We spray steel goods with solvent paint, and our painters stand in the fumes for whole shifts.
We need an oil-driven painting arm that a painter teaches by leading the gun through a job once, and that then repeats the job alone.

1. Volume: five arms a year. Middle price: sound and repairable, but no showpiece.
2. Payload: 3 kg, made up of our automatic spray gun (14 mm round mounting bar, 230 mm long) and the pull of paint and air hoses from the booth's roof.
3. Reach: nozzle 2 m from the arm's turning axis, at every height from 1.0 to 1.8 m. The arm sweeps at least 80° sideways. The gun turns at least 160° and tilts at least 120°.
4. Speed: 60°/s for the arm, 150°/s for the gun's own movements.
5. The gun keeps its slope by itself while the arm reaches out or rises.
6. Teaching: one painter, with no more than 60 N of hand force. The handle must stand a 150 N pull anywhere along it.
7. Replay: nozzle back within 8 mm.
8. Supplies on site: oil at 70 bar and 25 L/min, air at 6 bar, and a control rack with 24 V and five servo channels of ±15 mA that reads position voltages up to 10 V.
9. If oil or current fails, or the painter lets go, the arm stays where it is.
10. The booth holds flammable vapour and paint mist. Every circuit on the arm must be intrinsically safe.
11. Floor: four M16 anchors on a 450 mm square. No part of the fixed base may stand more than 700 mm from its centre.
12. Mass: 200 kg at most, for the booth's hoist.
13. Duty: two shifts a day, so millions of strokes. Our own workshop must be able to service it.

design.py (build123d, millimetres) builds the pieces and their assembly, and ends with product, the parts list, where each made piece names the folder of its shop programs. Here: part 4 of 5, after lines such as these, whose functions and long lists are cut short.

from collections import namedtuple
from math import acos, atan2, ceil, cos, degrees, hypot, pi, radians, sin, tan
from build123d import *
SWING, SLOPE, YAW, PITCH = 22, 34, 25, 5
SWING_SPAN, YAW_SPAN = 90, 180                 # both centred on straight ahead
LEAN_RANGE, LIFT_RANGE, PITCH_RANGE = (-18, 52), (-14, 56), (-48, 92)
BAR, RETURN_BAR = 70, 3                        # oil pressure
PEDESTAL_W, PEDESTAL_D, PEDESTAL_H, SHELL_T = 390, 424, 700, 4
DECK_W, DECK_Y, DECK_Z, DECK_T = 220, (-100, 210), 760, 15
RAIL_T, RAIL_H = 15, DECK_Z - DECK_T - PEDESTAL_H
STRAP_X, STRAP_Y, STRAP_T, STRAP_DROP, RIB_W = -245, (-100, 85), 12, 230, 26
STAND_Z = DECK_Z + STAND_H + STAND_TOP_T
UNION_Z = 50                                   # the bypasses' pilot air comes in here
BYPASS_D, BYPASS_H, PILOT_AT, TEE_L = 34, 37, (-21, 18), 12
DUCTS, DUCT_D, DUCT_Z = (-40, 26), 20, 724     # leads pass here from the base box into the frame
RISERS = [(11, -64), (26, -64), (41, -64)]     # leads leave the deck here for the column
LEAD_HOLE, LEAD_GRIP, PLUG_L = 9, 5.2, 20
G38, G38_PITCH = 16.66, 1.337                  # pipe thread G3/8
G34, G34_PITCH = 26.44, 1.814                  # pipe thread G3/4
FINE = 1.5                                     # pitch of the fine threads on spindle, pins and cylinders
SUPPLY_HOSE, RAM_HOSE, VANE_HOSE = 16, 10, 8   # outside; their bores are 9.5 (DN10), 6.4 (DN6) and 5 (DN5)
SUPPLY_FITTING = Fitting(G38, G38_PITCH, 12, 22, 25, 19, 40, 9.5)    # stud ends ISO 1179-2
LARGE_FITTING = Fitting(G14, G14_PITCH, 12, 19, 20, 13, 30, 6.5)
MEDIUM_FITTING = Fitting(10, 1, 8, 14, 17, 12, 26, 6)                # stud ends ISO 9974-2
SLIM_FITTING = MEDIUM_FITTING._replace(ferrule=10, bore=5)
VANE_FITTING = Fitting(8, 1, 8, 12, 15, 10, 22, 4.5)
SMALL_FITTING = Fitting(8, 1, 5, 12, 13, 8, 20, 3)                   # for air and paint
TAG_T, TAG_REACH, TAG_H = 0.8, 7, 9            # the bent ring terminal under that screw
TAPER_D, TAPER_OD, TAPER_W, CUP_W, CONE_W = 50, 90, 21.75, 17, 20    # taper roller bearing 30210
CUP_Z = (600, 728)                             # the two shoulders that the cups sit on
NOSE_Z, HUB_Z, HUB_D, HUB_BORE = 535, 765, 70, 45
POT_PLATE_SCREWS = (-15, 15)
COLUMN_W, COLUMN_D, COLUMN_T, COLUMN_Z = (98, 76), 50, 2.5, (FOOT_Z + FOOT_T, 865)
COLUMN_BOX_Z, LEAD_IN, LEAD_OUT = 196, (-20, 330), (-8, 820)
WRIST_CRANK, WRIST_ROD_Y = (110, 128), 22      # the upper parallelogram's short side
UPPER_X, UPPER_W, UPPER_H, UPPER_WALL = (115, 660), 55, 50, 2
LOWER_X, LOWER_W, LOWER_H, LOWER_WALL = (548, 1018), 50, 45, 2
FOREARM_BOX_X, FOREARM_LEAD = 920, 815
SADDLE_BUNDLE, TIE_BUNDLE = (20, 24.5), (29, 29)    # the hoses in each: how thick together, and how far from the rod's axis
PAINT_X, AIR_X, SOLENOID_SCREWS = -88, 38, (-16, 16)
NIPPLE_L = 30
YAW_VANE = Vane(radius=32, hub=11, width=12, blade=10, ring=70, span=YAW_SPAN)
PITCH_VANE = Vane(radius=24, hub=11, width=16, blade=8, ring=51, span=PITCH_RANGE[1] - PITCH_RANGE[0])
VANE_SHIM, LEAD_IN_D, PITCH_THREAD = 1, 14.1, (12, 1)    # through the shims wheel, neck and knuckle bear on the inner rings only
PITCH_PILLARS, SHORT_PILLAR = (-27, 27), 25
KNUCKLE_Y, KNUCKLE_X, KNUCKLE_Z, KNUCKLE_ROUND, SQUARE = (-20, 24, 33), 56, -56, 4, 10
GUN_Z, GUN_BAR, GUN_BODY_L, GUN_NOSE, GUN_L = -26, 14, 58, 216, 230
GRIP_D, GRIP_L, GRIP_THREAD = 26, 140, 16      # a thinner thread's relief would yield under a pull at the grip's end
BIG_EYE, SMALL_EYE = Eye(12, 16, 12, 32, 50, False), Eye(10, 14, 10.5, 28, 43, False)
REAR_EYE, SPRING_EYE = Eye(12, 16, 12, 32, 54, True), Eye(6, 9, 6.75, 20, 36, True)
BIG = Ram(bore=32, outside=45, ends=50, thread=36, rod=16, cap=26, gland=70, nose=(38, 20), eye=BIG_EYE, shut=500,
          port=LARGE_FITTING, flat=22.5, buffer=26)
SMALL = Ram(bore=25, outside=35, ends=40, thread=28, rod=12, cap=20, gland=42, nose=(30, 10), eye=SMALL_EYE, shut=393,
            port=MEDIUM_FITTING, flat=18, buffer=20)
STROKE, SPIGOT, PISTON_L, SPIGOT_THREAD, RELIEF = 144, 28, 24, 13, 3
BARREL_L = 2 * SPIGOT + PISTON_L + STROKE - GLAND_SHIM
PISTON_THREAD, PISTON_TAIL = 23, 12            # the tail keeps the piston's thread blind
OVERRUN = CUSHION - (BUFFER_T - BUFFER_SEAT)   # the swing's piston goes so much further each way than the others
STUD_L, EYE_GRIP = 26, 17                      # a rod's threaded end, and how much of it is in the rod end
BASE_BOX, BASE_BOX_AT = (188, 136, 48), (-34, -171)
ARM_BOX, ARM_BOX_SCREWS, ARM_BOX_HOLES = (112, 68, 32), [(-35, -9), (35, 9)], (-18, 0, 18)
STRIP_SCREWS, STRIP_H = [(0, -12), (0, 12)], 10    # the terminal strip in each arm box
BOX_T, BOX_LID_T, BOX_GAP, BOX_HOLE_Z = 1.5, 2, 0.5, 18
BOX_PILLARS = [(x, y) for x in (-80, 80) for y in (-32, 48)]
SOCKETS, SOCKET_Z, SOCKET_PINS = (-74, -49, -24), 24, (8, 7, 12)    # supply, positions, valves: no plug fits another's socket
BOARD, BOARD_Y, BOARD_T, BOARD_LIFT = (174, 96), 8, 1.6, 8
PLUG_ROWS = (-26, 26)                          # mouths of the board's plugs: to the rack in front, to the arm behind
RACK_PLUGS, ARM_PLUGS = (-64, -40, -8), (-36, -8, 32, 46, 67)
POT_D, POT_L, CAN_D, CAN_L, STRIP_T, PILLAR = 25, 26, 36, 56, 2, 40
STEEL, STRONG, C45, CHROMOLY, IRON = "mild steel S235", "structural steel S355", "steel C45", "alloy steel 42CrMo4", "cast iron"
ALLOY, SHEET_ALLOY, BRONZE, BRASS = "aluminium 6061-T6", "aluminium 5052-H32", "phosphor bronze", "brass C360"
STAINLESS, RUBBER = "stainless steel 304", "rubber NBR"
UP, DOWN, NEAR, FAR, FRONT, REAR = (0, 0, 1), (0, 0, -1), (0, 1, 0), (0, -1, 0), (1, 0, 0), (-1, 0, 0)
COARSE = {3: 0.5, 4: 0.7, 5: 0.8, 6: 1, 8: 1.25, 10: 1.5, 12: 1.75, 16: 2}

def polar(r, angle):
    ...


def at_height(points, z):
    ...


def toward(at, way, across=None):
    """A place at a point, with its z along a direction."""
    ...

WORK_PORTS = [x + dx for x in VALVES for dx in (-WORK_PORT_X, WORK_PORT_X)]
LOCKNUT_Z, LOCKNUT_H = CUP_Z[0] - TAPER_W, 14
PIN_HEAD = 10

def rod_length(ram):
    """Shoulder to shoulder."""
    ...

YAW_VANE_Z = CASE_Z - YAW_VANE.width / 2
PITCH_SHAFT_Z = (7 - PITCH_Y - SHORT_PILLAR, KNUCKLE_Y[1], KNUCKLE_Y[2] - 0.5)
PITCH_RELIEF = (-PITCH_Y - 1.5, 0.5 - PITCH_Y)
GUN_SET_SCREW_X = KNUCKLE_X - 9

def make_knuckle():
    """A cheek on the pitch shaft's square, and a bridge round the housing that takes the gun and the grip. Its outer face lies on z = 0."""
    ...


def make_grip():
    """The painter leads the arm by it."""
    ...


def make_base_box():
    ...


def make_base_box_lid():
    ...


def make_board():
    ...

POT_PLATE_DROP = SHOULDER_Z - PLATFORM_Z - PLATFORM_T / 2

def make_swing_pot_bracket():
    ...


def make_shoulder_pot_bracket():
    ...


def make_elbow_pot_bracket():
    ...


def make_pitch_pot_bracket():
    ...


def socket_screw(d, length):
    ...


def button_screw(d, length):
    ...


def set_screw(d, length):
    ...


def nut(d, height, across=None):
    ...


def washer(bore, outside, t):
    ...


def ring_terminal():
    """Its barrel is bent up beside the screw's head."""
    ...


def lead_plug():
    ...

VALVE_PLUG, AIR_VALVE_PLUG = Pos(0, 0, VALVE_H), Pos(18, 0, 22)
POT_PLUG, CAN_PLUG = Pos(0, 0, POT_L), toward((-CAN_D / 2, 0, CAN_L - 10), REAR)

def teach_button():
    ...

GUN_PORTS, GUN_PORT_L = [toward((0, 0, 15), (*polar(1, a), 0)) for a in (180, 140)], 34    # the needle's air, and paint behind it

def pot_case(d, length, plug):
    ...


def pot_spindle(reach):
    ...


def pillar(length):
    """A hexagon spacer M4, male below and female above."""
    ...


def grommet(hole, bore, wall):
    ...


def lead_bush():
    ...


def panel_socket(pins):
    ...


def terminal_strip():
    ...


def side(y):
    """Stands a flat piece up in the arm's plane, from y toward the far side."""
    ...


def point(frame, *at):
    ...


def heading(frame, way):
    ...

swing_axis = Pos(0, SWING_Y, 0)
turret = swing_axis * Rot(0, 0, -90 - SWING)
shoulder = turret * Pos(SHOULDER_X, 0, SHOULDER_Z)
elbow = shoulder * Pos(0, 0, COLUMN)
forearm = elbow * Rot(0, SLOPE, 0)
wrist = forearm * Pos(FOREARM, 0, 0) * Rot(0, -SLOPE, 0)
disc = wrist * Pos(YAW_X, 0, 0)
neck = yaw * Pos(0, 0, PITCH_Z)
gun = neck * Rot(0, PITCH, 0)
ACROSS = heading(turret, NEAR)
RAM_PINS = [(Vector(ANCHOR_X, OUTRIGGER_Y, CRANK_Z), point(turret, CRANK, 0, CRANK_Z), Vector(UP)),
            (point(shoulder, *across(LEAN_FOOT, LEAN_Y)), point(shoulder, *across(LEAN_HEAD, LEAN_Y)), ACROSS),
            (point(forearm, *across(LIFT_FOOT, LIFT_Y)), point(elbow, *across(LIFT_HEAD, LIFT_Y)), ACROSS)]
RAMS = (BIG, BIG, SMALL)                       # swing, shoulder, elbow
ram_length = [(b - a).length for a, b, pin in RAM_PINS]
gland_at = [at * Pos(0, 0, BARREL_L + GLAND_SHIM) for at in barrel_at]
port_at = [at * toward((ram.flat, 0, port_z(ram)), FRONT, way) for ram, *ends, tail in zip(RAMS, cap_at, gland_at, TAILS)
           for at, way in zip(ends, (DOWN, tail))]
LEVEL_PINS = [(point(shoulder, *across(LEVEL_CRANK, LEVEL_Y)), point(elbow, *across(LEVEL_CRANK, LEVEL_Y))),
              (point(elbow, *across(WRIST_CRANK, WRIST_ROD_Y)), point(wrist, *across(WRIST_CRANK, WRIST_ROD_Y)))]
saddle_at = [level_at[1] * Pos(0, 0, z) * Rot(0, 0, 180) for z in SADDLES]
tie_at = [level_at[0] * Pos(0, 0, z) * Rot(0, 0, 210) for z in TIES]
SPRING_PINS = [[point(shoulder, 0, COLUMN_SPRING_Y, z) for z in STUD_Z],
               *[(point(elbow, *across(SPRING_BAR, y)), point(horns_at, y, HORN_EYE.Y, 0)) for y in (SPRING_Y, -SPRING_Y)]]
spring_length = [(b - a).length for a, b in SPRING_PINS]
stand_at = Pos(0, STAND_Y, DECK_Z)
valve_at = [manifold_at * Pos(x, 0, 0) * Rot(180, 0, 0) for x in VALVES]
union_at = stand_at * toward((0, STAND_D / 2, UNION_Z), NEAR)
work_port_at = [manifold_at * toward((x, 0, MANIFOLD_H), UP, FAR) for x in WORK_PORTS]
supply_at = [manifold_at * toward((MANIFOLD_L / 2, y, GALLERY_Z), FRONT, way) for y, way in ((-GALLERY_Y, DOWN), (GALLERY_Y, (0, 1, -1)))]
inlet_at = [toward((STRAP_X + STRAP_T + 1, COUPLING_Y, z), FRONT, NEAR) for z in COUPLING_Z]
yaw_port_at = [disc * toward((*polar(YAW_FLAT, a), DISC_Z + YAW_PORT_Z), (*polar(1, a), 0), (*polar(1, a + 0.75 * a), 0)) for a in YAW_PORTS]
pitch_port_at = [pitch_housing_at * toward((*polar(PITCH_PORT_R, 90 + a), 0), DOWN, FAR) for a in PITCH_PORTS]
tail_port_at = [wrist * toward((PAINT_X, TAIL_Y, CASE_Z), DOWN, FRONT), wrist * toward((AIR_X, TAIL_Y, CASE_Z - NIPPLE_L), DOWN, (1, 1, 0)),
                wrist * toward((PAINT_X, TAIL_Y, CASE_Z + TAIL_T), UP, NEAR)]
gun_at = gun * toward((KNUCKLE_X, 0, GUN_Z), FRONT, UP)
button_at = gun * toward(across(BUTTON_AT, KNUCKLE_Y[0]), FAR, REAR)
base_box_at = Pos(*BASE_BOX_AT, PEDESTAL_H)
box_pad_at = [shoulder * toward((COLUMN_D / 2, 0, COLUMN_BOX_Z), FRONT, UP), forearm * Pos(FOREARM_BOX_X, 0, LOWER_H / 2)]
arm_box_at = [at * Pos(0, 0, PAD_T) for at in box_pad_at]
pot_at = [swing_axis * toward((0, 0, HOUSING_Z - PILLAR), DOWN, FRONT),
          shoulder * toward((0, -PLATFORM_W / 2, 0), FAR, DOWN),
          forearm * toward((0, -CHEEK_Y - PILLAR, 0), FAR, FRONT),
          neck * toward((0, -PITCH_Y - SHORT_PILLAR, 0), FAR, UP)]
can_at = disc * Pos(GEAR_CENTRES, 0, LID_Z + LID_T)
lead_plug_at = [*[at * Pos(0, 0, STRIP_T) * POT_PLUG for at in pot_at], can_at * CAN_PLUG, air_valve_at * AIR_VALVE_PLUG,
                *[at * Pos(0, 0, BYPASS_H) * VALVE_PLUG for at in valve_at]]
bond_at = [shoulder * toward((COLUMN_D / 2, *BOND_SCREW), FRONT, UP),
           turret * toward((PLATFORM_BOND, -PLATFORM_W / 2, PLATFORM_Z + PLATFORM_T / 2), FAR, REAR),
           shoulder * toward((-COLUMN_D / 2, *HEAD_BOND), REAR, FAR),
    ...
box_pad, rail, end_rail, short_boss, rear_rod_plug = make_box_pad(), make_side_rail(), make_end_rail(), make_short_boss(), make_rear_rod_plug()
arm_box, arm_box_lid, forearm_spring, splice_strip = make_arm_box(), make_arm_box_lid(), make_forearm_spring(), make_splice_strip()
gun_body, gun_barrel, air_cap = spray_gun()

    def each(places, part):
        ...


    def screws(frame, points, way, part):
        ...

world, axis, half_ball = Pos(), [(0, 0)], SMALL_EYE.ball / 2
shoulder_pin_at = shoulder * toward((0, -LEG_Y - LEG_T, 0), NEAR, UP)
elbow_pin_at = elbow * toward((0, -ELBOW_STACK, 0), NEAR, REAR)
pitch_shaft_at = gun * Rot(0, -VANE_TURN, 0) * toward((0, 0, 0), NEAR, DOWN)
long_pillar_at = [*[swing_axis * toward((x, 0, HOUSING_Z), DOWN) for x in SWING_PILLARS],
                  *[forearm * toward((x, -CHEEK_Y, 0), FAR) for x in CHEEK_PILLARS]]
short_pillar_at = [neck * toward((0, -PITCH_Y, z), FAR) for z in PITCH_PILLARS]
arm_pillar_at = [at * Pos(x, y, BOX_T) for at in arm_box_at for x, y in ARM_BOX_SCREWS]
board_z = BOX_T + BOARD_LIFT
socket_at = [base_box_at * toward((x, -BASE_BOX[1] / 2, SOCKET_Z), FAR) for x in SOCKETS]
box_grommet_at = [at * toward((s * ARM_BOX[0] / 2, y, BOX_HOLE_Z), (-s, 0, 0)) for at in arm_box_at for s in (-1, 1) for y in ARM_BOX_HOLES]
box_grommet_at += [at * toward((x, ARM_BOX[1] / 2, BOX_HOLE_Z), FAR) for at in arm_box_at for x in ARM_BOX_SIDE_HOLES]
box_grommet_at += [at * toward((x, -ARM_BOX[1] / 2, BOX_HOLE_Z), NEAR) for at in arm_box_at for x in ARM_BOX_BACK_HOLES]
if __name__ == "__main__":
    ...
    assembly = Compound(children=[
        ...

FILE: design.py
        pitch_shaft_at * toward((0, 0, PITCH_RELIEF[0]), DOWN) * nut(12, 6),  # Pitch nut-1
        gun * side(KNUCKLE_Y[2]) * make_knuckle(),  # Knuckle-1
        gun * toward((0, KNUCKLE_Y[2], 0), NEAR) * washer(5.3, 20, 1.5),  # Knuckle washer-1
        gun * toward((0, KNUCKLE_Y[2] + 1.5, 0), NEAR) * socket_screw(5, 10),  # Knuckle screw-1
        gun * Pos(0, 0, KNUCKLE_Z) * make_grip(),  # Grip-1
        button_at * teach_button(),  # Teach button-1
        gun_at * gun_body,  # Gun body-1
        gun_at * gun_barrel,  # Gun barrel-1
        gun_at * air_cap,  # Air cap-1
        gun * toward((GUN_SET_SCREW_X, -GUN_BAR / 2 - 12, GUN_Z), FAR) * set_screw(6, 12),  # Gun screw-1

        pot_at[0] * make_swing_pot_bracket(),  # Swing pot bracket-1
        pot_at[1] * make_shoulder_pot_bracket(),  # Shoulder pot bracket-1
        pot_at[2] * make_elbow_pot_bracket(),  # Elbow pot bracket-1
        pot_at[3] * make_pitch_pot_bracket(),  # Pitch pot bracket-1
        *each([at * Pos(0, 0, STRIP_T) for at in pot_at], pot_case(POT_D, POT_L, POT_PLUG)),  # Pot
        *each([at * Pos(0, 0, STRIP_T) for at in pot_at], pot_spindle(22)),  # Pot spindle
        *each([at * Rot(180, 0, 0) for at in pot_at], nut(10, 5)),  # Pot nut
        *each(lead_plug_at, lead_plug()),  # Lead plug
        *each([turret * toward((3 + 6, 0, NOSE_Z + 6), FRONT), *[at * toward((3 + 6, 0, -PIN_HEAD / 2), FRONT) for at in (shoulder_pin_at, elbow_pin_at)],
               pitch_shaft_at * toward((3 + 6, 0, PITCH_SHAFT_Z[0] + 4.5), FRONT)], set_screw(4, 6)),  # Pot screw
        *each(long_pillar_at, pillar(PILLAR)),  # Long pillar
        *each(short_pillar_at, pillar(SHORT_PILLAR)),  # Short pillar
        *each([at * Pos(0, 0, PILLAR + STRIP_T) for at in long_pillar_at] + [at * Pos(0, 0, SHORT_PILLAR + STRIP_T) for at in short_pillar_at], button_screw(4, 8)),  # Bracket screw
        *screws(pot_at[1], [(POT_PLATE_DROP, x, STRIP_T) for x in POT_PLATE_SCREWS], UP, button_screw(5, 10)),  # Plate screw

        base_box_at * make_base_box(),  # Base box-1
        *screws(base_box_at, at_height(BOX_PILLARS, BOX_T), UP, pillar(BOARD_LIFT)),  # Board pillar
        base_box_at * Pos(0, 0, board_z) * make_board(),  # Board-1
        *screws(base_box_at, at_height(BOX_PILLARS, board_z + BOARD_T), UP, pillar(BASE_BOX[2] - board_z - BOARD_T)),  # Lid pillar
        base_box_at * Pos(0, 0, BASE_BOX[2]) * make_base_box_lid(),  # Base box lid-1
        socket_at[0] * panel_socket(SOCKET_PINS[0]),  # Supply socket-1
        socket_at[1] * panel_socket(SOCKET_PINS[1]),  # Socket-1
        socket_at[2] * panel_socket(SOCKET_PINS[2]),  # Valve socket-1
        *screws(base_box_at, [(x, BOX_T - BASE_BOX[1] / 2, SOCKET_Z) for x in SOCKETS], NEAR, nut(16, 3, 19)),  # Socket nut
        *screws(base_box_at, [(x - BASE_BOX_AT[0], BASE_BOX[1] / 2, DUCT_Z - PEDESTAL_H) for x in DUCTS], FAR, grommet(DUCT_D + 4, DUCT_D, BOX_T)),  # Duct grommet
        *screws(world, at_height(RISERS, DECK_Z), UP, lead_bush()),  # Lead bush
        *each(box_pad_at, box_pad),  # Box pad
        *each(arm_box_at, arm_box),  # Arm box
        *each(arm_pillar_at, pillar(ARM_BOX[2] - BOX_T)),  # Box pillar
        *each([at * Pos(0, 0, BOX_T) for at in arm_box_at], terminal_strip()),  # Terminal strip
        *each([at * Pos(x, y, BOX_T + STRIP_H) for at in arm_box_at for x, y in STRIP_SCREWS], button_screw(3, 16)),  # Strip screw
        *each([at * Pos(0, 0, ARM_BOX[2]) for at in arm_box_at], arm_box_lid),  # Arm box lid
        *each([base_box_at * Pos(x, y, BASE_BOX[2] + BOX_LID_T) for x, y in BOX_PILLARS] + [at * Pos(0, 0, ARM_BOX[2] - BOX_T + BOX_LID_T) for at in arm_pillar_at], button_screw(4, 8)),  # Lid screw
        *each(box_grommet_at, grommet(11, LEAD_GRIP, BOX_T)),  # Box grommet
        *each([shoulder * toward((COLUMN_D / 2, *LEAD_IN), REAR), shoulder * toward((-COLUMN_D / 2, *LEAD_OUT), FRONT)], grommet(18, 14, COLUMN_T)),  # Column grommet
        forearm * toward((FOREARM_LEAD, 0, LOWER_H / 2), DOWN) * grommet(18, 14, LOWER_WALL),  # Forearm grommet-1
        *each(bond_at, ring_terminal()),  # Ring terminal
        *each([at * Pos(0, 0, TAG_T) for at in bond_at], socket_screw(4, 6)),  # Bond screw
    ])

    # ============================================================ what each piece is
    GREEN, GREY, BLACK, BROWN = "#69a877 paint", "#87949a paint", "#1d1d20 paint", "#4b3f3d paint"

    def made(material, finish, *names, **more):
        return {name: {"folder": name.lower().replace(" ", "_"), "material": material, "finish": finish, **more} for name in names}

    def standard(**sizes):
        return {name.replace("_", " "): {"bought": size} for name, size in sizes.items()}

    def bought(name, what, material, finish, grams, *threads):
        return {name: {"bought": what, "material": material, "finish": finish, "grams": grams, **({"threads": list(threads)} if threads else {})}}

    def thread(male, d, pitch, z0, z1):
        return {"male": male, "d": d, "pitch": pitch, "from": [0, 0, z0], "to": [0, 0, z1]}

    def ram_pieces(ram, barrel, cap, gland, rod, *pistons):
        d, pitch, length = ram.eye.bore, COARSE[ram.eye.bore], rod_length(ram)
        plug = thread(True, ram.thread, FINE, -SPIGOT_THREAD, -RELIEF)
        return {**made(STRONG, BROWN, barrel, threads=[thread(False, ram.thread, FINE, 0, SPIGOT_THREAD),
                                                       thread(False, ram.thread, FINE, BARREL_L, BARREL_L - SPIGOT_THREAD)]),
                **made(C45, "blackened steel", cap, threads=[plug, thread(True, d, pitch, ram.cap + STUD_L, ram.cap + RELIEF)]),
                **made(IRON, "blackened steel", gland, threads=[plug]),
                **made(BRONZE, "bronze", *pistons, threads=[thread(False, d, pitch, PISTON_L, PISTON_L - PISTON_THREAD)]),
                **made(CHROMOLY, "chrome", rod, threads=[thread(True, d, pitch, 3 - PISTON_THREAD, -RELIEF),
                                                         thread(True, d, pitch, length + STUD_L, length + RELIEF)])}

    def rod_end_pieces(size, eye, finish, grams):
        what = f"rod end S{'A' if eye.male else 'I'}{eye.bore}T/K, {'male' if eye.male else 'female'} M{eye.bore}"
        end = eye.head / 2 + 2 if eye.male else eye.reach - EYE_GRIP - 4
        return {**bought(f"{size} rod end", what, "steel", finish, grams, thread(eye.male, eye.bore, COARSE[eye.bore], eye.reach, end)),
                **bought(f"{size} ball", what, "steel", "chrome", grams // 5)}

    def fitting_piece(name, port, hose, f, grams):
        return bought(name, f"swivel elbow {port} with swaged tail for hose {hose}", "steel", "blackened steel" if grams > 20 else "zinc steel",
                      grams, thread(True, f.thread, f.pitch, 0, -f.stud))

    def pillar_piece(name, length):
        return bought(name, f"hexagon spacer M4 x {length:.0f}, male and female", "brass", "nickel", round(0.33 * length, 1),
                      thread(True, 4, 0.7, 0, -6), thread(False, 4, 0.7, length, length - 7))

    def bearing_pieces(name, what, grams):
        return {**bought(f"{name} outer ring", what, "steel", "steel", round(0.65 * grams)),
                **bought(f"{name} inner ring", what, "steel", "steel", round(0.35 * grams))}

    def coupling_piece(name, size):
        return bought(name, f"hydraulic quick coupling, G3/4 outside and G3/8 inside, 70 bar, ISO 7241 A {size}", "steel", "zinc steel", 520,
                      thread(True, G34, G34_PITCH, 0, -STRAP_T - 1), thread(False, G38, G38_PITCH, -STRAP_T - 1, 0))

    def socket_piece(name, pins):
        return bought(name, f"round panel socket M16, IEC 61076-2-106, {pins} pins", "zinc", "nickel", 14, thread(True, 16, 1, 0, -8))

    def stub_thread(at):
        return {"male": True, "d": 8, "pitch": 1, "from": list(at.position), "to": [round(c, 3) for c in point(at, 0, 0, 6)]}

    POT, CAN = "conductive plastic potentiometer 5k, 6 mm spindle", "wirewound potentiometer 5k, 340 degrees, in a sealed can, 6 mm spindle"
    TAPER, GUN = "taper roller bearing 30210, 50 x 90 x 21.75", "automatic air spray gun with 14 mm mounting bar"
    pieces = {
        **made(STEEL, GREY, "Floor flange", "Pedestal shell", "Pedestal back", "Hatch", "Pedestal top"),
        **made(STEEL, GREEN, "Deck", "Side rail", "End rail", "Base angle", "Strap", "Coupling plate",
               "Strap rib", "Outrigger", "Stand half", "Stand back", "Stand hatch", "Stand top",
               "Swing hub", "Platform", "Foot lug", "Shoulder pot bracket", "Column leg",
               "Column foot", "Column front", "Column back", "Column head",
               "Fork plate", "Lug pad", "Column lug", "Head plate", "Rear level rod", "Upper level rod",
               "Upper forearm", "Lower forearm", "Lug saddle", "Horn saddle", "Box pad",
               "Forearm lug", "Splice strip", "Tip sleeve", "Horn rib"),
        **made(STRONG, GREEN, "Anchor post", "Spring post", "Spring arm", "Rod plug", "Horns", "Bearing housing", "Shoulder sleeve",
               "Rear rod plug", "Spring stud", "Horn sleeve", "Crank clevis"),
        **made(STRONG, "blackened steel", "Anchor clevis"),
        **made(STAINLESS, "steel", "Splice shim"),
        **made(STRONG, "zinc steel", "Parking pin"),
        **made(STEEL, "zinc steel", "Shoulder spacer", "Drum spacer", "Elbow spacer", "Guide tube", "Guide rod"),
        **made(C45, "zinc steel", "Short spacer", "Long spacer", "Short boss", "Long boss"),
        **made(C45, "blackened steel", "Spindle", "Shoulder pin", "Elbow pin", "Wrist pin", "Spring bar", "Elbow hub", "Column plug", "Forearm plug"),
        **made(CHROMOLY, "steel", "Yaw shaft"),
        **made(CHROMOLY, "steel", "Pitch shaft", threads=[thread(True, *PITCH_THREAD, PITCH_SHAFT_Z[0], PITCH_RELIEF[0])]),
        **made(ALLOY, "aluminium", "Manifold", "Shoulder drum", "Elbow bracket", "Hose saddle",
               "Forearm block", "Wrist plate", "Wrist block", "Gear lid", "Gear case",
               "Yaw housing", "Pitch housing", "Pitch cover", "Knuckle"),
        **made(ALLOY, GREEN, "Cheek", "Wrist post"),
        **made(ALLOY, BLACK, "Grip", threads=[thread(True, GRIP_THREAD, COARSE[GRIP_THREAD], 15, RELIEF)]),
        **made(SHEET_ALLOY, "aluminium", "Swing pot bracket", "Elbow pot bracket", "Pitch pot bracket"),
        **made(SHEET_ALLOY, "#8b8d8f paint", "Base box", "Base box lid"),
        **made(SHEET_ALLOY, "#62646a paint", "Arm box", "Arm box lid"),
        **made(BRONZE, "bronze", "Wrist bush"),
        **made(BRASS, "brass", "Yaw wheel", "Pot pinion"),
        **made("spring steel", "#4a3a2a paint", "Column spring", "Forearm spring"),
        **made(RUBBER, "black rubber", "Yaw vane seal", "Pitch vane seal", "Buffer", "Elbow buffer"),
        **made("FR4", "green plastic", "Board"),
        **ram_pieces(BIG, "Barrel", "Cap", "Gland", "Piston rod", "Piston", "Swing piston"),
        **ram_pieces(SMALL, "Elbow barrel", "Elbow cap", "Elbow gland", "Elbow piston rod", "Elbow piston"),
        **standard(Angle_screw="ISO4762 M12x20", Strap_bolt="ISO4017 M12x25", Rail_bolt="ISO4017 M10x25",
                   Earth_screw="ISO4762 M8x12", Manifold_screw="ISO4762 M6x45",
                   Valve_screw="ISO4762 M4x55", Housing_screw="ISO4762 M8x30", Hub_screw="ISO4762 M12x35",
                   Crank_screw="ISO4017 M12x45", Anchor_screw="ISO4762 M12x50",
                   Drum_screw="ISO4762 M8x30", Shoulder_washer="ISO7089 M20", Shoulder_nut="ISO4035 M20x1.5",
                   Lug_screw="ISO4762 M12x50", Lug_nut="ISO7040 M12",
                   Fork_screw="ISO4762 M8x25", Spring_arm_screw="ISO4762 M8x35", Head_screw="ISO7380 M6x14",
                   Elbow_nut="ISO4035 M16x1.5", Eye_screw="ISO4762 M10x35",
                   Long_eye_screw="ISO4762 M10x50", Short_eye_screw="ISO4762 M10x30", Small_locknut="ISO4035 M10",
                   Big_locknut="ISO4035 M12", Saddle_screw="ISO4026 M5x6",
                   Cheek_screw="ISO4762 M6x25", Splice_screw="ISO7380 M5x10", Wrist_screw="ISO4762 M8x16",
                   Post_screw="ISO4762 M10x85", Post_nut="ISO7040 M10",
                   Block_screw="ISO4762 M8x40", Disc_screw="ISO7380 M6x50", Air_valve_screw="ISO4762 M4x20",
                   Drum_dowel="ISO2338 8x24", Cover_screw="ISO4762 M4x20", Access_plug="ISO4026 M5x6",
                   Hatch_screw="ISO7380 M4x6", Strip_screw="ISO7380 M3x16",
                   Knuckle_screw="ISO4762 M5x10", Gun_screw="ISO4026 M6x12", Pot_nut="ISO4035 M10x0.75",
                   Pot_screw="ISO4026 M4x6", Bracket_screw="ISO7380 M4x8",
                   Pinion_screw="ISO4026 M3x5", Plate_screw="ISO7380 M5x10", Lid_screw="ISO7380 M4x8",
                   Stand_screw="ISO7380 M4x6", Bond_screw="ISO4762 M4x6", Wheel_screw="ISO4762 M5x10", Pitch_nut="ISO4035 M12x1",
                   Drum_eye_screw="ISO4762 M12x55", Bracket_eye_screw="ISO4762 M12x80", Bracket_nut="ISO7040 M12",
                   Spring_screw="ISO4762 M6x20", Spring_locknut="ISO4035 M6", Horn_screw="ISO4762 M6x40", Horn_nut="ISO7040 M6",
                   Cheek_dowel="ISO2338 6x24", Disc_dowel="ISO2338 5x36", Cover_dowel="ISO2338 4x16",
                   Vane_shaft_seal="ORING 17x1.5",
                   Vane_outer_ring="BEARING 6902", Vane_inner_ring="BEARING 6902", Bore_seal="ORING 28x2.5",
                   Rod_seal="ORING 16x2.5", Elbow_bore_seal="ORING 21x2.5",
                   Elbow_rod_seal="ORING 12x2.5", Yaw_face_seal="ORING 70x2", Pitch_face_seal="ORING 51x2"),
        **bought("Taper cup", TAPER, "steel", "steel", 190), **bought("Taper cone", TAPER, "steel", "steel", 350),
        **bearing_pieces("Shoulder", "double-row ball bearing 4205-2RS, 25 x 52 x 18", 170),
        **bearing_pieces("Elbow", "double-row ball bearing 4204-2RS, 20 x 47 x 18", 140),
        **bearing_pieces("Fork", "double-row ball bearing 3004-2RS, 20 x 42 x 16", 100),
        **bought("Neck pin", "slotted spring pin ISO 8752 5 x 30", "spring steel", "blackened steel", 3),
        **bought("Lip seal", "radial shaft seal NBR 60 x 95 x 8", "rubber NBR", "black rubber", 45),
        **bought("Spindle nut", "self-locking slotted nut GUK M50 x 1.5", "steel", "blackened steel",
                 170, thread(False, TAPER_D, FINE, 0, LOCKNUT_H)),
        **bought("Key", "parallel key DIN 6885 A 14 x 9 x 56", "steel", "steel", 52),
        **bought("Knuckle washer", "large washer 5.3 x 20 x 1.5", "steel", "blackened steel", 3),
        **bought("Wheel washer", "large washer 5.3 x 20 x 1.5", "steel", "blackened steel", 3),
        **bought("Pitch washer", "support washer DIN 988 12 x 18 x 1.5", "steel", "steel", 1.7),
        **bought("Vane shim", "shim ring DIN 988 15 x 21 x 1", "steel", "steel", 1.3),
        **bought("Yaw stop seal", "round cord NBR 4 mm, cut to 12.4", "rubber NBR", "black rubber", 0.2),
        **bought("Pitch stop seal", "round cord NBR 4 mm, cut to 16.4", "rubber NBR", "black rubber", 0.3),
        **bought("Gland shim", "shim ring DIN 988 36 x 45 x 1", "steel", "steel", 4.5),
        **bought("Elbow gland shim", "shim ring DIN 988 28 x 35 x 1", "steel", "steel", 2.7),
        **bought("Wiper", "press-in rod wiper FKM 16 x 22 x 3.5", "rubber FKM", "black rubber", 2),
        **bought("Elbow wiper", "press-in rod wiper FKM 12 x 18 x 3.5", "rubber FKM", "black rubber", 1.5),
        "Parking clip": {"bought": "R-clip DIN 11024, 2.5 mm wire", "material": "spring steel", "finish": "zinc steel", "grams": 4, "flexible": True},
        **rod_end_pieces("Big", BIG_EYE, "blackened steel", 95), **rod_end_pieces("Small", SMALL_EYE, "zinc steel", 60),
        **rod_end_pieces("Rear", REAR_EYE, "zinc steel", 75), **rod_end_pieces("Spring", SPRING_EYE, "zinc steel", 16),
        **bought("Servo valve", "two-stage servo valve ISO 10372 size 01, 15 L/min at 70 bar, intrinsically safe coil 15 mA",
                 "stainless steel", "#30343a paint", 190, stub_thread(VALVE_PLUG)),
        **bought("Bypass valve", "lock and bypass valve in a sandwich plate, 70 bar: without supply its spring shuts both ports, "
                 "with reliefs at 100 bar and make-up checks from return; only pilot air opens them to each other and to return", "aluminium", "aluminium", 140),
        **bought("Accumulator", "hydraulic diaphragm accumulator 0.32 L, G3/8, NBR, charged with nitrogen to 1.5 bar", "steel", BLACK, 1300,
                 thread(True, G38, G38_PITCH, 0, -SUPPLY_FITTING.stud)),
        **bought("Pilot plug", "push-in blanking plug for 4 mm tube", "brass", "nickel", 1.5),
        **bought("Air union", "push-in bulkhead union M12 x 1 for 4 mm tube", "brass", "nickel", 18, thread(True, 12, 1, 0, -16)),
        **bought("Union nut", "nut M12 x 1 of the bulkhead union", "brass", "nickel", 4, thread(False, 12, 1, 0, 4)),
        **bought("Port plug", "hexagon socket plug G3/8 with seal", "steel", "zinc steel", 30, thread(True, G38, G38_PITCH, 0, -SUPPLY_FITTING.stud)),
        **coupling_piece("Quick coupling", "size 12.5"),
        **coupling_piece("Return coupling", f"size 20, with a check valve that lets oil out above {RETURN_BAR} bar"),
        **fitting_piece("Supply elbow", "G3/8", "DN10", SUPPLY_FITTING, 95), **fitting_piece("Large elbow", "G1/4", "DN6", LARGE_FITTING, 50),
        **fitting_piece("Medium elbow", "M10 x 1", "DN6", MEDIUM_FITTING, 26), **fitting_piece("Slim elbow", "M10 x 1", "DN5", SLIM_FITTING, 24),
        **fitting_piece("Vane elbow", "M8 x 1", "DN5", VANE_FITTING, 18), **fitting_piece("Small elbow", "M8 x 1", "DN3", SMALL_FITTING, 14),
        **bought("Air valve", "solenoid air valve 3/2, intrinsically safe (Ex ia), 24 V 0.7 W, encapsulated coil with its own diode",
                 "aluminium", "#26242e paint", 130, stub_thread(AIR_VALVE_PLUG),
                 *[{"male": False, "d": 4, "pitch": 0.7, "from": [x, 0, 0], "to": [x, 0, 10]} for x in SOLENOID_SCREWS]),
        **bought("Air nipple", "hexagon extension M8 x 1, 30 long", "brass", "nickel", 26,
                 thread(True, 8, 1, 0, -6), thread(False, 8, 1, NIPPLE_L, NIPPLE_L - 7)),
        **bought("Teach button", "sealed two-stage push button M8 x 1 with its lead", "stainless steel", "steel", 12, thread(True, 8, 1, 0, -7)),
        **bought("Lead plug", "keyed round plug M8, moulded on its lead", "TPU", "grey plastic", 4, thread(False, 8, 1, 0, 6.5)),
        **bought("Gun body", GUN, "aluminium", "aluminium", 210, thread(False, 24, 1.5, GUN_BODY_L, GUN_BODY_L - 12)),
        **bought("Gun barrel", GUN, "PA6", "#2a2a28 plastic", 200, thread(True, 24, 1.5, GUN_BODY_L, GUN_BODY_L - 10),
                 thread(False, 24, 1.5, GUN_NOSE, GUN_NOSE - 12)),
        **bought("Air cap", GUN, "aluminium", "#3a4050 paint", 20, thread(True, 24, 1.5, GUN_NOSE, GUN_NOSE - 10)),
        **bought("Pot", POT, "aluminium", "#2c2e36 paint", 28, thread(True, 10, 0.75, 0, -8), stub_thread(POT_PLUG)),
        **bought("Pot spindle", POT, "stainless steel", "steel", 9),
        **bought("Yaw pot", CAN, "stainless steel", "chrome", 95, thread(True, 10, 0.75, 0, -8), stub_thread(CAN_PLUG)),
        **bought("Yaw pot spindle", CAN, "stainless steel", "steel", 8),
        **pillar_piece("Long pillar", PILLAR), **pillar_piece("Short pillar", SHORT_PILLAR), **pillar_piece("Board pillar", BOARD_LIFT),
        **pillar_piece("Lid pillar", BASE_BOX[2] - board_z - BOARD_T), **pillar_piece("Box pillar", ARM_BOX[2] - BOX_T),

        **socket_piece("Supply socket", SOCKET_PINS[0]), **socket_piece("Socket", SOCKET_PINS[1]), **socket_piece("Valve socket", SOCKET_PINS[2]),
        **bought("Socket nut", "nut M16 x 1 of the panel socket", "brass", "nickel", 3, thread(False, 16, 1, 0, 3)),
        **bought("Terminal strip", "terminal strip, 14 ways", "PA6", "white plastic", 22),
        **bought("Ring terminal", "crimp ring terminal M4 for 1 mm2, bent 90 degrees", "copper", "nickel", 0.7),
        **bought("Duct grommet", "grommet 24 x 20", "rubber NBR", "black rubber", 1.5),
        **bought("Box grommet", "gripping membrane grommet 11 mm", "rubber NBR", "grey rubber",
                 0.5),
        **bought("Lead bush", "push-in cable bush 9 x 10", "rubber NBR", "black rubber", 0.8),
        **bought("Column grommet", "grommet 18 x 14 for 2.5 mm", "rubber NBR", "black rubber", 1),
        **bought("Forearm grommet", "grommet 18 x 14 for 2 mm", "rubber NBR", "black rubber", 1),
        **bought("Saddle tie", "cable tie 5 x 200", "PA6", "white plastic", 1),
        **bought("Column tie", "cable tie 5 x 200, for the column", "PA6", "white plastic", 1),
    }

    def n(name, *numbers):
        return [f"{name}-{k}" for k in numbers]

    def span(name, first, last):
        return n(name, *range(first, last + 1))

    def one(*names):
        return [f"{name}-1" for name in names]

    def two(*names):
        return [copy for name in names for copy in n(name, 1, 2)]

    SPRINGS = (("column spring", "Column spring-1", "Column plug", 1, "turret", "column"),
               ("near spring", "Forearm spring-1", "Forearm plug", 1, "bracket", "forearm"),
               ("far spring", "Forearm spring-2", "Forearm plug", 3, "bracket", "forearm"))

    def spring_end(k, end):
        """Plug, guide, locknut and rod end."""
        plug, first = SPRINGS[k][2:4]
        return [f"{plug}-{first + end}", f"Guide {('tube', 'rod')[end]}-{k + 1}", f"Spring locknut-{2 * k + 1 + end}", f"Spring rod end-{2 * k + 1 + end}"]

    def bond(*numbers):
        return [*n("Ring terminal", *numbers), *n("Bond screw", *numbers)]

    bodies = {
        "base": one("Floor flange"),
        "turret": [*one("Spindle", "Spindle nut", "Key", "Swing hub", "Platform", "Hub screw", "Crank clevis",
                        "Crank screw", "Spring post", "Spring stud", "Spring screw", "Spring ball", "Shoulder drum", "Shoulder sleeve",
                        "Lug screw", "Lug nut", "Short boss", "Drum eye screw", "Rear ball", "Shoulder pot bracket", "Pot spindle", "Pot screw"),
                   *two("Taper cone", "Foot lug", "Drum dowel", "Shoulder outer ring", "Plate screw"),
                   *span("Drum screw", 1, 4), *n("Big ball", 2, 3), "Pot-2", "Pot nut-2", "Lead plug-2", *bond(2)],
        "column": [*one("Drum spacer", "Shoulder pin", "Shoulder washer", "Shoulder nut", "Column foot",
                        "Column front", "Column back", "Column head", "Lug pad", "Spring arm",
                        "Box pad", "Arm box", "Arm box lid", "Terminal strip"),
                   *two("Shoulder inner ring", "Shoulder spacer", "Column leg", "Column lug", "Fork plate",
                        "Spring arm screw", "Fork outer ring", "Box pillar", "Strip screw", "Column grommet"),
                   *span("Fork screw", 1, 6), *span("Box grommet", 1, 6), *span("Box grommet", 13, 15), *n("Box grommet", 19, 20),
                   *n("Lid screw", 5, 6), "Lug screw-2", "Lug nut-2", "Big ball-4", "Pot spindle-2", "Pot screw-2",
                   "Spring stud-2", "Spring screw-2", "Spring ball-2", *bond(1, 3)],
        "bracket": [*one("Elbow bracket", "Spring bar", "Elbow pin", "Elbow nut", "Long boss", "Bracket eye screw", "Bracket nut",
                         "Long spacer", "Long eye screw", "Eye screw"),
                    *two("Elbow hub", "Head plate", "Fork inner ring", "Elbow inner ring"), *span("Head screw", 1, 4), *span("Elbow spacer", 1, 3),
                    *n("Small ball", 2, 3), *n("Spring screw", 3, 4), *n("Spring ball", 3, 5),
                    "Short boss-2", "Rear ball-2", "Pot spindle-3", "Pot screw-3", *bond(4)],
        "forearm": [*one("Forearm block", "Upper forearm", "Lower forearm", "Lug saddle", "Forearm lug", "Horn saddle", "Horns",
                         "Tip sleeve", "Short spacer", "Short eye screw", "Small ball", "Elbow pot bracket", "Forearm grommet"),
                    *two("Cheek", "Elbow outer ring", "Splice strip", "Splice shim", "Wrist bush", "Horn rib", "Horn sleeve", "Horn screw", "Horn nut"),
                    *span("Cheek screw", 1, 8), *span("Cheek dowel", 1, 4), *span("Splice screw", 1, 6), *n("Spring ball", 4, 6),
                    "Pot-3", "Pot nut-3", "Lead plug-3", *n("Long pillar", 3, 4), *n("Bracket screw", 3, 4),
                    "Arm box-2", "Arm box lid-2", "Terminal strip-2", "Box pad-2", *n("Box pillar", 3, 4), *n("Strip screw", 3, 4),
                    *n("Lid screw", 7, 8), *span("Box grommet", 7, 12), *span("Box grommet", 16, 18), *n("Box grommet", 21, 22), *bond(5)],
        "wrist": [*one("Wrist pin", "Wrist post", "Post screw", "Post nut", "Wrist block", "Gear lid", "Gear case",
                       "Yaw housing", "Yaw face seal", "Yaw stop seal", "Yaw pot", "Access plug", "Air valve", "Air nipple"),
                  *two("Wrist plate", "Block screw", "Disc dowel", "Vane outer ring", "Vane shaft seal", "Air valve screw", "Vane elbow"),
                  *span("Wrist screw", 1, 6), *span("Disc screw", 1, 6),
                  *span("Small elbow", 1, 3), *n("Lead plug", 5, 6), "Small ball-4", *bond(6)],
        "neck": [*one("Yaw shaft", "Yaw wheel", "Wheel washer", "Wheel screw", "Pitch housing", "Neck pin", "Pitch face seal", "Pitch cover",
                      "Yaw vane seal", "Pitch stop seal", "Pitch pot bracket"), *two("Vane inner ring", "Vane shim", "Cover dowel", "Short pillar"),
                 *span("Cover screw", 1, 6), *n("Vane outer ring", 3, 4), *n("Vane shaft seal", 3, 4),
                 *n("Vane elbow", 3, 4), *n("Bracket screw", 5, 6), "Pot-4", "Pot nut-4", "Lead plug-4", *bond(7)],
        "gun": [*one("Pitch shaft", "Pitch washer", "Pitch nut", "Knuckle", "Knuckle washer", "Knuckle screw", "Grip", "Teach button",
                     "Gun body", "Gun barrel", "Air cap", "Gun screw", "Pitch vane seal"),
                *n("Vane inner ring", 3, 4), "Vane shim-3", "Pot spindle-4", "Pot screw-4", *bond(8)],
        "pinion": one("Pot pinion", "Pinion screw", "Yaw pot spindle"),
        "swing barrel": [*one("Barrel", "Cap", "Gland", "Gland shim", "Wiper", "Big rod end", "Big locknut"),
                         *two("Bore seal", "Rod seal", "Large elbow")],
        "swing rod": [*one("Swing piston", "Piston rod"), "Bore seal-3", "Big rod end-2", "Big locknut-2"],
        "shoulder barrel": ["Barrel-2", "Cap-2", "Gland-2", "Gland shim-2", "Wiper-2", "Big rod end-3", "Big locknut-3",
                            *n("Bore seal", 4, 5), *n("Rod seal", 3, 4), *n("Large elbow", 3, 4), *two("Buffer")],
        "shoulder rod": ["Piston-1", "Piston rod-2", "Big locknut-4", *n("Bore seal", 6, 7), "Big rod end-4"],
        "elbow barrel": [*one("Elbow barrel", "Elbow cap", "Elbow gland", "Elbow gland shim", "Elbow wiper", "Small rod end", "Small locknut"),
                         *two("Elbow bore seal", "Elbow rod seal", "Elbow buffer"), *n("Medium elbow", 7, 8)],
        "elbow rod": [*one("Elbow piston", "Elbow piston rod"), *n("Elbow bore seal", 3, 4), "Small rod end-2", "Small locknut-2"],
        "rear link": ["Rear level rod-1", *two("Rear rod plug", "Rear rod end", "Column tie"), *n("Big locknut", 5, 6)],
        "upper link": ["Upper level rod-1", *two("Hose saddle", "Saddle screw", "Saddle tie", "Rod plug"),
                       *n("Small rod end", 3, 4), *n("Small locknut", 3, 4)],
        **{f"{name} {part}": spring_end(k, end) for end, part in enumerate(("foot", "head")) for k, (name, *_) in enumerate(SPRINGS)},
    }

    def join(how, first, *others):
        return [[first, other, how] for other in others]

    def pairs(how, first, second):
        return [[a, b, how] for a, b in zip(first, second)]

    joins = [  # all welds are arc welds; on the arm, screws and nuts without a lock of their own go in with thread-locking compound
        *join("weld", "Pedestal shell-1", "Pedestal back-1", "Floor flange-1", "Pedestal top-1"),
        *join("weld", "Pedestal back-1", "Floor flange-1", "Pedestal top-1"),
        *join("weld", "Deck-1", *two("Side rail", "End rail"), *one("Stand half", "Stand back", "Outrigger")),
        *join("weld", "Strap-1", "Side rail-2", "Coupling plate-1", "Strap rib-1"),
        *join("weld", "Coupling plate-1", "Strap rib-1"), *join("weld", "Outrigger-1", "Anchor post-1"),
        *join("weld", "Stand half-1", "Stand back-1", "Stand top-1"), *join("weld", "Stand back-1", "Stand top-1"),
        *join("rests", "Parking pin-1", "Pedestal top-1", "Deck-1"), *join("clamp", "Parking clip-1", "Parking pin-1"),
        *join("press", "Bearing housing-1", *two("Taper cup"), "Lip seal-1"), *join("press", "Spindle-1", "Taper cone-1"),
        *join("weld", "Platform-1", "Swing hub-1", "Crank clevis-1", *two("Foot lug"), "Spring post-1"),
        *join("press", "Platform-1", *two("Drum dowel")),
        *join("press", "Shoulder sleeve-1", "Shoulder drum-1", *two("Shoulder outer ring")),
        *join("weld", "Column foot-1", *two("Column leg"), "Column front-1", "Column back-1"),
        *join("weld", "Column front-1", "Column back-1", "Column head-1", "Box pad-1"),
        *join("weld", "Column back-1", "Column head-1", "Lug pad-1"), *join("weld", "Lug pad-1", *two("Column lug")),
        *pairs("press", two("Fork plate"), two("Fork outer ring")), *pairs("press", two("Cheek"), two("Elbow outer ring")),
        *join("weld", "Column head-1", *two("Fork plate")), *pairs("press", n("Cheek", 1, 1, 2, 2), span("Cheek dowel", 1, 4)),
        *join("press", "Elbow bracket-1", "Spring bar-1", *two("Elbow hub")),
        *pairs("weld", one("Spring post", "Spring arm"), two("Spring stud")),
        *[[*spring_end(k, end)[:2], "glue"] for k in range(3) for end in (0, 1)],
        *pairs("press", [*two("Gland"), "Elbow gland-1"], [*two("Wiper"), "Elbow wiper-1"]),
        *pairs("glue", ["Cap-2", "Gland-2", "Elbow cap-1", "Elbow gland-1"], two("Buffer", "Elbow buffer")),
        *join("press", "Bypass valve-1", "Pilot plug-1"),
        *join("weld", "Rear level rod-1", *two("Rear rod plug")), *join("weld", "Upper level rod-1", *two("Rod plug")),
        *pairs("tie", two("Saddle tie"), two("Hose saddle")), *pairs("tie", two("Column tie"), ["Rear level rod-1"] * 2),
        *join("weld", "Upper forearm-1", "Lug saddle-1", "Horn saddle-1"),
        *pairs("weld", one("Lug saddle", "Horn saddle"), one("Forearm lug", "Horns")),
        *join("weld", "Horns-1", *two("Horn rib", "Horn sleeve")), *join("weld", "Horn saddle-1", *two("Horn rib")),
        *join("weld", "Lower forearm-1", "Tip sleeve-1", "Box pad-2", *two("Splice strip")),
        *join("press", "Tip sleeve-1", *two("Wrist bush")),
        *pairs("press", one("Gear case", "Yaw housing", "Pitch cover", "Pitch housing"), span("Vane outer ring", 1, 4)),
        *join("press", "Yaw shaft-1", *n("Vane inner ring", 1, 2), "Yaw wheel-1"), *join("press", "Pitch shaft-1", *n("Vane inner ring", 3, 4)),
        *join("press", "Neck pin-1", "Pitch housing-1"),
        *join("press", "Yaw housing-1", *two("Disc dowel")), *join("press", "Pitch housing-1", *two("Cover dowel")),
        *join("press", "Deck-1", *span("Lead bush", 1, 3)),
    ]

    # ============================================================ how it moves
    def xyz(v):
        return [round(c, 4) for c in v]

    def hinge(name, on, moves, at, way, limits=None):
        return {"name": name, "type": "hinge", "on": on, "moves": moves, "at": xyz(at),
                "axis": xyz(way), **({"range": list(limits)} if limits else {})}

    def ram_joints(k, name, on, overrun=0):
        (a, b, pin), shut = RAM_PINS[k], RAMS[k].shut - ram_length[k]
        return [hinge(f"{name} cylinder", on, f"{name} barrel", a, pin),
                {"name": f"{name} stroke", "type": "slide", "on": f"{name} barrel", "moves": f"{name} rod", "at": xyz(gland_at[k].position),
                 "axis": xyz((b - a).normalized()), "range": [round(shut - overrun, 2), round(shut + STROKE + overrun, 2)]}]

    def spring_joints(k, pivot, way, limits):
        """The spring swings about its foot, and its guide rod slides in its tube."""
        (a, b), name, on = SPRING_PINS[k], SPRINGS[k][0], SPRINGS[k][4]
        stretch = [(pivot + (b - pivot).rotate(Axis((0, 0, 0), way), angle) - a).length - spring_length[k] for angle in (0, *limits)]
        return [hinge(name, on, f"{name} foot", a, ACROSS),
                {"name": f"{name} guide", "type": "slide", "on": f"{name} foot", "moves": f"{name} head", "at": xyz((a + b) / 2),
                 "axis": xyz((b - a).normalized()), "range": [round(min(stretch) - 1), round(max(stretch) + 1)], "comes_out": True}]

    joints = [
        hinge("swing", "base", "turret", point(swing_axis, 0, 0, CUP_Z[1]), UP, (SWING - SWING_SPAN / 2, SWING + SWING_SPAN / 2)),
        hinge("shoulder", "turret", "column", shoulder.position, ACROSS, LEAN_RANGE),
        hinge("bracket level", "column", "bracket", elbow.position, ACROSS),
        hinge("elbow", "bracket", "forearm", elbow.position, -ACROSS, LIFT_RANGE),
        hinge("wrist level", "forearm", "wrist", wrist.position, ACROSS),
        hinge("yaw", "wrist", "neck", point(disc, 0, 0, YAW_VANE_Z), UP, (-YAW - YAW_SPAN / 2, YAW_SPAN / 2 - YAW)),
        hinge("pitch", "neck", "gun", neck.position, heading(neck, NEAR), PITCH_RANGE),
        hinge("yaw pot", "wrist", "pinion", can_at.position, UP),
        hinge("rear rod", "turret", "rear link", LEVEL_PINS[0][0], ACROSS),
        hinge("upper rod", "bracket", "upper link", LEVEL_PINS[1][0], ACROSS),
        *ram_joints(0, "swing", "base", OVERRUN), *ram_joints(1, "shoulder", "turret"), *ram_joints(2, "elbow", "forearm"),
        *spring_joints(0, shoulder.position, ACROSS, LEAN_RANGE),
        *[joint for k in (1, 2) for joint in spring_joints(k, elbow.position, -ACROSS, LIFT_RANGE)],
    ]
    loops = [{"between": [a, b], "at": xyz(at), "axis": xyz(way)} for a, b, at, way in (
        ("swing rod", "turret", *RAM_PINS[0][1:]), ("shoulder rod", "column", *RAM_PINS[1][1:]), ("elbow rod", "bracket", *RAM_PINS[2][1:]),
        ("rear link", "bracket", LEVEL_PINS[0][1], ACROSS), ("upper link", "wrist", LEVEL_PINS[1][1], ACROSS),
        *[(f"{spring[0]} head", spring[5], pins[1], ACROSS) for spring, pins in zip(SPRINGS, SPRING_PINS)])]

    def drive(joint, by, stall, speed, locks=True):
        """A servo valve leaves two thirds of the supply to a moving load. The lock valve holds a cylinder; a vane creeps by the leak at its seals' corners."""
        return {"joint": joint, "by": by, "rated": round(stall * 2 / 3), "peak": round(stall), "speed": speed, "brake": locks}

    def ram_stall(k, pivot):
        (a, b, pin), ram = RAM_PINS[k], RAMS[k]
        lever = abs((a - pivot).cross((b - a).normalized()).dot(pin))
        return pi / 4 * (BAR * (ram.bore**2 - ram.rod**2) - RETURN_BAR * ram.bore**2) / 10 * lever / 1000

    def vane_stall(vane):
        return (BAR - RETURN_BAR) / 10 * vane.width * (vane.radius**2 - vane.hub**2) / 2000

    drives = [drive("swing", one("Barrel", "Swing piston"), ram_stall(0, swing_axis.position), 60),
              drive("shoulder", ["Barrel-2", "Piston-1"], ram_stall(1, shoulder.position), 60),
              drive("elbow", one("Elbow barrel", "Elbow piston"), ram_stall(2, elbow.position), 60),
              drive("yaw", one("Yaw housing", "Yaw shaft"), vane_stall(YAW_VANE), 150, False),
              drive("pitch", one("Pitch housing", "Pitch shaft"), vane_stall(PITCH_VANE), 150, False)]

    # ============================================================ hoses and leads
    def via(body, frame, *points):
        return [(body, point(frame, *p), None) for p in points]

    def along(body, frame, at, way):
        return [(body, point(frame, *at), heading(frame, way))]

    def tail(body, at, f, way=1):
        """A hose leaves this fitting (1) or arrives in it (-1)."""
        return along(body, at, (f.reach, 0, (f.height - 3) / 2), (way, 0, 0))

    def run(d, finish, *stretches):
        stations = [s for stretch in stretches for s in stretch]
        through = []
        for k, (body, at, way) in enumerate(stations):
            if way is None:
                way = (at - stations[k - 1][1]).normalized() + (stations[k + 1][1] - at).normalized()
            through.append([body, [round(c, 1) for c in at], xyz(way.normalized())])
        return {"d": d, "finish": finish, "through": through}

    def from_valve(k):
        return tail("base", work_port_at[k], MEDIUM_FITTING if k < 6 else SLIM_FITTING)

    def up_the_column(k):
        """Work port k, through both ties behind the column. Before them it lies in a loop that the column's lean takes up"""
        (thick, centres), d = TIE_BUNDLE, RAM_HOSE if k < 6 else VANE_HOSE
        (u, v), (a, b) = polar((thick - d) / 2, 330 - 60 * k), polar(11, 60 * k)
        return [*from_valve(k), *via("base", world, (WORK_PORTS[k] - 16, 105, STAND_Z + 57 + k), (-52 + a / 2, 108 + a, 1141 + b),
                                     (-103 + a, 190, 1149 + b), (-121 + a, 238 - b, 1191)),
                *via("rear link", world, (-97 + a, 201 + a / 2, 1259 - b), (-39 + a, 93 + a / 2, 1245 - b)),
                *via("rear link", tie_at[0], (centres + 8 + u, v - 10, -103)),
                *[s for at in tie_at for s in along("rear link", at, (centres + u, v, 0), UP)]]

    def over_the_elbow(k, rear):
        """Work port k, on to the far hose saddle."""
        u, v = polar((SADDLE_BUNDLE[0] - VANE_HOSE) / 2, 225 - 90 * k)
        y = WRIST_ROD_Y - v
        return [*up_the_column(k), *via("rear link", elbow, (-122 - u, y, -56)),
                *via("bracket", elbow, (-145 - rear, y, 85), (-80 - u, y, 220 + u), (32, y, 241 + u), (130 + u, y, 166 + u)),
                *[s for at in saddle_at for s in along("upper link", at, (SADDLE_BUNDLE[1] + u, v, 0), UP)]]

    HOSE, LEAD, TUBE, EARTH = "black rubber", "#b9b4ae plastic", "#c9c9c4 plastic", "#8fa844 plastic"
    box_y = BASE_BOX[1] / 2
    plug_z = board_z + BOARD_T + 3.5

    def from_board(x, duct, u, v):
        """From a plug of the board's rear row, through a duct into the base frame."""
        return [*along("base", base_box_at, (x, PLUG_ROWS[1] - 5, plug_z), NEAR),
                *along("base", world, (DUCTS[duct] + u, DECK_Y[0] - 8, DUCT_Z + v), NEAR),
                *along("base", world, (DUCTS[duct] + u, DECK_Y[0] + RAIL_T - 3, DUCT_Z + v), NEAR)]

    def in_box(body, k, end, hole, way):
        """Between an arm box's terminal strip and one of its grommets: outward (1) or inward (-1)."""
        y = ARM_BOX_HOLES[hole]
        stations = [*along(body, arm_box_at[k], (10 * end, y, 7), (end * way, 0, 0)),
                    *along(body, arm_box_at[k], (end * (ARM_BOX[0] / 2 - 4), y, BOX_HOLE_Z), (end * way, 0, 0)),
                    *along(body, arm_box_at[k], (end * (ARM_BOX[0] / 2 + 3), y, BOX_HOLE_Z), (end * way, 0, 0))]
        return stations[::way]

    def out_of_wall(body, k, x, wall, y, u=0, v=0):
        """From the way at y of an arm box's terminal strip, through the grommet at x in one of its long walls."""
        return [*along(body, arm_box_at[k], (10, y, 7 + v), FRONT),
                *along(body, arm_box_at[k], (x + u, wall * ARM_BOX[1] / 2, BOX_HOLE_Z + v), (0, wall, 0))]

    def to_bond(body, k):
        return along(body, bond_at[k], (TAG_REACH, 0, TAG_H), DOWN)

    def round_the_yaw(u, v):
        """The leads to the neck and the gun hang in one loop beside the disc."""
        return via("wrist", wrist, (30 + u, -68 + v, -12), (20 + u, -102 + v, -102))

    def to_plug(body, k):
        return along(body, lead_plug_at[k], (0, 0, PLUG_L), DOWN)

    def to_gun(k):
        """Down behind the knuckle and round the grip, with slack for all of yaw and pitch."""
        return [*via("gun", gun, (-30, 56 + 6 * k, -33), (-8, 45 + 6 * k, -74), (34, 28 - 2 * k, -96), (64, 7 - 36 * k, -88 + 2 * k)),
                *along("gun", gun_at * GUN_PORTS[k], (0, 0, GUN_PORT_L), DOWN)]

    def inside_the_column(hole, dy):
        (y0, z0), (y1, z1) = LEAD_IN, LEAD_OUT
        return [*in_box("column", 0, 1, hole, 1), *via("column", shoulder, (50, (y0 + dy - ARM_BOX_HOLES[hole]) / 2, z0 - 30)),
                *along("column", shoulder, (COLUMN_D / 2, y0 + dy, z0), (-1, 0, 0.5)), *along("column", shoulder, (0, y0 + dy, z0 + 45), UP),
                *along("column", shoulder, (0, y1 + dy, z1 - 45), UP), *along("column", shoulder, (-COLUMN_D / 2, y1 + dy, z1), (-1, 0, 0.5))]

    #   oil ISO VG 22, 70 bar, 25 L/min: upper coupling, DN10 hose, front gallery, five servo valves; back by the rear gallery, a DN10 hose
    #   and the lower coupling. It flows at 6 m/s there, and both lines together lose 2.5 bar.
    #   The return's check valve holds 3 bar in the rear gallery and its accumulator, which the servo valves' pilot flow keeps full.
    #   While the arm is led by hand this refills each chamber that grows, and gives the 74 cm3 of the three rods. 1.9 bar are left then;
    #   the elbow's DN6 hose needs 0.7 at 60 degrees a second, and the wrist's DN5 hoses 0.6 at 150.
    #   Every circuit on the arm is intrinsically safe, behind a barrier of its own in the rack.
    #   24 V, 20 mA: supply socket to the board, through its fuse, to the 10 V regulator
    #   10 V, 12 mA: to the five 5k potentiometers, whose wipers return through the board's filters to the middle socket, and to the teach button
    #   24 V, 30 mA, switched by the rack: supply socket, board, wrist lead, the gun's air valve, and back by a core of its own
    #   teach button: its first stage is the dead man's switch, its second the trigger that the rack records. Its own three-core lead goes to
    #   the forearm's strip, and on by the wrist lead, the board and the supply socket
    #   +-15 mA from each of the rack's five servo cards: valve socket, board, one lead to each servo valve's coil
    #   earth: the base frame's screw and the supply socket; a core of the wrist lead goes on to the strips in both arm boxes. From them
    #   1 mm2 leads go to the bond screws of swing frame, column, forearm, wrist, neck and gun; one more joins column and elbow bracket
    #   paint, needle air and atomising air: three hoses hang from the booth's roof to the tail's upper elbow, the air valve's inlet
    #   and the gun's nipple; they count as payload
    #   pilot air, 6 bar: from the rack to the stand's union and from tee to tee of the five bypass valves, whose last is plugged;
    #   only while the key stands at "teach" and the button is held
    #   The rack's stop chain drops the pump, the pilot air and the gun's valve. Each bypass valve's spring then shuts both ports:
    #   the arm brakes against the reliefs and stays where it is. The same happens at a power cut, or when the painter lets go.
    cables = [
        *[run(SUPPLY_HOSE, HOSE, tail("base", inlet_at[k], SUPPLY_FITTING), via("base", world, *path), tail("base", supply_at[k], SUPPLY_FITTING, -1))
          for k, path in enumerate((
            [(-218, 90, 642), (-224, 206, 689), (-152, 245, 753), (20, 237, 800), (112, 205, 880), (109, 155, 977)],
            [(-219, 97, 548), (-220, 220, 640), (-140, 262, 730), (10, 257, 825), (91, 240, 931)]))],
        run(RAM_HOSE, HOSE, from_valve(0), via("base", world, (-97, 94, 1085), (-134, 101, 1013), (-128, 136, 860), (-140, 85, 770),
                                        (-160, 25, 820), (-185, 0, 900), (-255, -8, 889), (-350, -20, 858)),
            tail("swing barrel", port_at[0], LARGE_FITTING, -1)),
        run(RAM_HOSE, HOSE, from_valve(1), via("base", world, (-84, 87, 1084), (-116, 99, 1000), (-118, 129, 849),
                                        (-125, 83, 796), (-146, 13, 855), (-166, -15, 866)),
            tail("swing barrel", port_at[1], LARGE_FITTING, -1)),
        run(RAM_HOSE, HOSE, from_valve(2), via("base", world, (-51, 103, 1106), (-107, 82, 1116), (-141, 80, 1163)),
            via("shoulder barrel", world, (-109, 70, 1202), (-63, 61, 1170)), tail("shoulder barrel", port_at[2], LARGE_FITTING, -1)),
        run(RAM_HOSE, HOSE, from_valve(3), via("base", world, (-37, 99, 1082), (-44, 86, 1019), (-77, 76, 992), (-113, 69, 1013)),
            via("shoulder barrel", shoulder, (-103, -104, 188)), tail("shoulder barrel", port_at[3], LARGE_FITTING, -1)),
        run(RAM_HOSE, HOSE, up_the_column(4), via("rear link", elbow, (-112, -16, -48)),
            via("bracket", elbow, (-149, -35, 70), (-110, -35, 182), (10, -34, 218), (130, -34, 160)),
            via("elbow barrel", elbow, (222, -34, 68), (257, -34, -19)), via("elbow barrel", forearm, (266, -37, 111)),
            tail("elbow barrel", port_at[4], MEDIUM_FITTING, -1)),
        run(RAM_HOSE, HOSE, up_the_column(5), via("rear link", elbow, (-128, -4, -51)),
            via("bracket", elbow, (-157, -23, 70), (-104, -24, 177), (10, -23, 213), (120, -23, 158)), via("elbow barrel", elbow, (211, -22, 80)),
            via("elbow barrel", forearm, (169, -31, 134)), tail("elbow barrel", port_at[5], MEDIUM_FITTING, -1)),
        *[run(VANE_HOSE, HOSE, over_the_elbow(7 - k, 18),
              via("upper link", wrist, (-66, 19 - 9 * k, 333), (25, 12 - 9 * k, 306), (85, 3 - 9 * k, 235)),
              via("wrist", wrist, (71, -4 - 9 * k, 136), (54, 4 - 14 * k, 51), (31, 8 * s, -9), (30, 11 * s, -48)),
              tail("wrist", yaw_port_at[k], VANE_FITTING, -1)) for k, s in enumerate((1, -1))],
        *[run(VANE_HOSE, HOSE, over_the_elbow(8 + k, 0), via("upper link", wrist, (-20, 14 - 9 * k, 292), (56, -32 - 9 * k, 189)),
              via("wrist", wrist, (55 + 8 * k, -38, 163), (34 + 8 * k, -80, 23), (43 + 16 * k, -113, -72)), via("neck", neck, (-29 + 42 * k, -37, 46)),
              tail("neck", pitch_port_at[k], VANE_FITTING, -1)) for k in range(2)],
        run(5, TUBE, tail("wrist", tail_port_at[1], SMALL_FITTING), via("wrist", wrist, (72, 78, -118)), to_gun(0)),
        run(5, TUBE, tail("wrist", tail_port_at[0], SMALL_FITTING), via("wrist", wrist, (-20, 60, -70), (36, 74, -84), (66, 85, -120)), to_gun(1)),
        run(4, TUBE, along("base", union_at, (0, 0, -16), DOWN), via("base", stand_at, (13, 6, UNION_Z + 25), (60, 25, 174)),
            along("base", valve_at[4], (19.5, PILOT_AT[0], PILOT_AT[1] + 14), DOWN),
            along("base", valve_at[4], (TEE_L / 2, *PILOT_AT), REAR), along("base", valve_at[4], (2, *PILOT_AT), REAR)),
        *[run(4, TUBE, along("base", a, (-2, *PILOT_AT), REAR), along("base", b, (2, *PILOT_AT), REAR)) for a, b in zip(valve_at[1:], valve_at)],

        *[run(4, LEAD, along("base", base_box_at, (x, BOX_T + 10.5 - box_y, SOCKET_Z), NEAR),
              along("base", base_box_at, (plug, PLUG_ROWS[0] + 5, plug_z), NEAR)) for x, plug in zip(SOCKETS, RACK_PLUGS)],
        *[run(3, LEAD, from_board(ARM_PLUGS[1] + 5 * (k - 2), 0, *polar(5, 60 * k + 60)),
              via("base", world, (-66 - 4 * k, -25, 716), (-68 - 4 * k, 40, 716), (-45 - 3 * k, 120, 716)),
              along("base", stand_at, (5 * (k - 2), 0, -8), UP), to_plug("base", 6 + k)) for k in range(5)],
        run(3, LEAD, from_board(ARM_PLUGS[0], 0, -4, -5), via("base", world, (-66, -52, 690), (-62, -40, 490), (-28, -4, 440)), to_plug("base", 0)),
        *[run(5, LEAD, from_board(ARM_PLUGS[2 + k], 1, 6 * (k - 1), -3), along("base", world, (*RISERS[k], DECK_Z - DECK_T + 2), UP),
              along("base", world, (*RISERS[k], DECK_Z + 2), UP),
              via("turret", turret, *path), in_box("column", 0, -1, 2 - k, -1)) for k, path in enumerate((
                  [(134, 62, 805), (192, 48, 875), (196, 8, 985)], [(129, 82, 804), (179, 77, 872), (188, 47, 977)],
                  [(95, 107, 825), (148, 122, 895), (177, 74, 991)]))],
        run(4, LEAD, in_box("column", 0, 1, 2, 1), via("column", shoulder, (44, -40, 285), (44, -68, 245), (56, -104, 120)),
            via("turret", shoulder, (26, -142, 30)), to_plug("turret", 1)),
        run(4, LEAD, inside_the_column(1, -3), via("column", shoulder, (-52, -45, 850), (-60, -115, 915)),
            via("forearm", elbow, (-24, -156, -36)), to_plug("forearm", 2)),
        run(5, LEAD, inside_the_column(0, 3), via("column", shoulder, (-56, -40, 835), (-15, -76, 822), (58, -56, 850), (58, -30, 925)),
            via("forearm", forearm, (84, -14, -24)),
            along("forearm", forearm, (UPPER_X[0] + 2, 0, 0), FRONT), along("forearm", forearm, (FOREARM_LEAD - 50, 0, 0), FRONT),
            along("forearm", forearm, (FOREARM_LEAD, 0, LOWER_H / 2 - 1), (1, 0, 1.4)), in_box("forearm", 1, -1, 1, -1)),
        run(4, LEAD, in_box("forearm", 1, 1, 1, 1), via("wrist", wrist, (36, 12, 48), (58, 18, 86), (84, 16, 74), (94, 8, 32)), to_plug("wrist", 4)),
        run(4, LEAD, in_box("forearm", 1, 1, 2, 1), via("wrist", wrist, (41, 22, 56), (44, 45, 70), (21, 55, 53)), to_plug("wrist", 5)),
        run(4, LEAD, in_box("forearm", 1, 1, 0, 1), via("wrist", wrist, (29, -39, 38)), round_the_yaw(0, 0),
            via("neck", neck, (-58, -133, -18), (-16, -127, -14)), to_plug("neck", 3)),
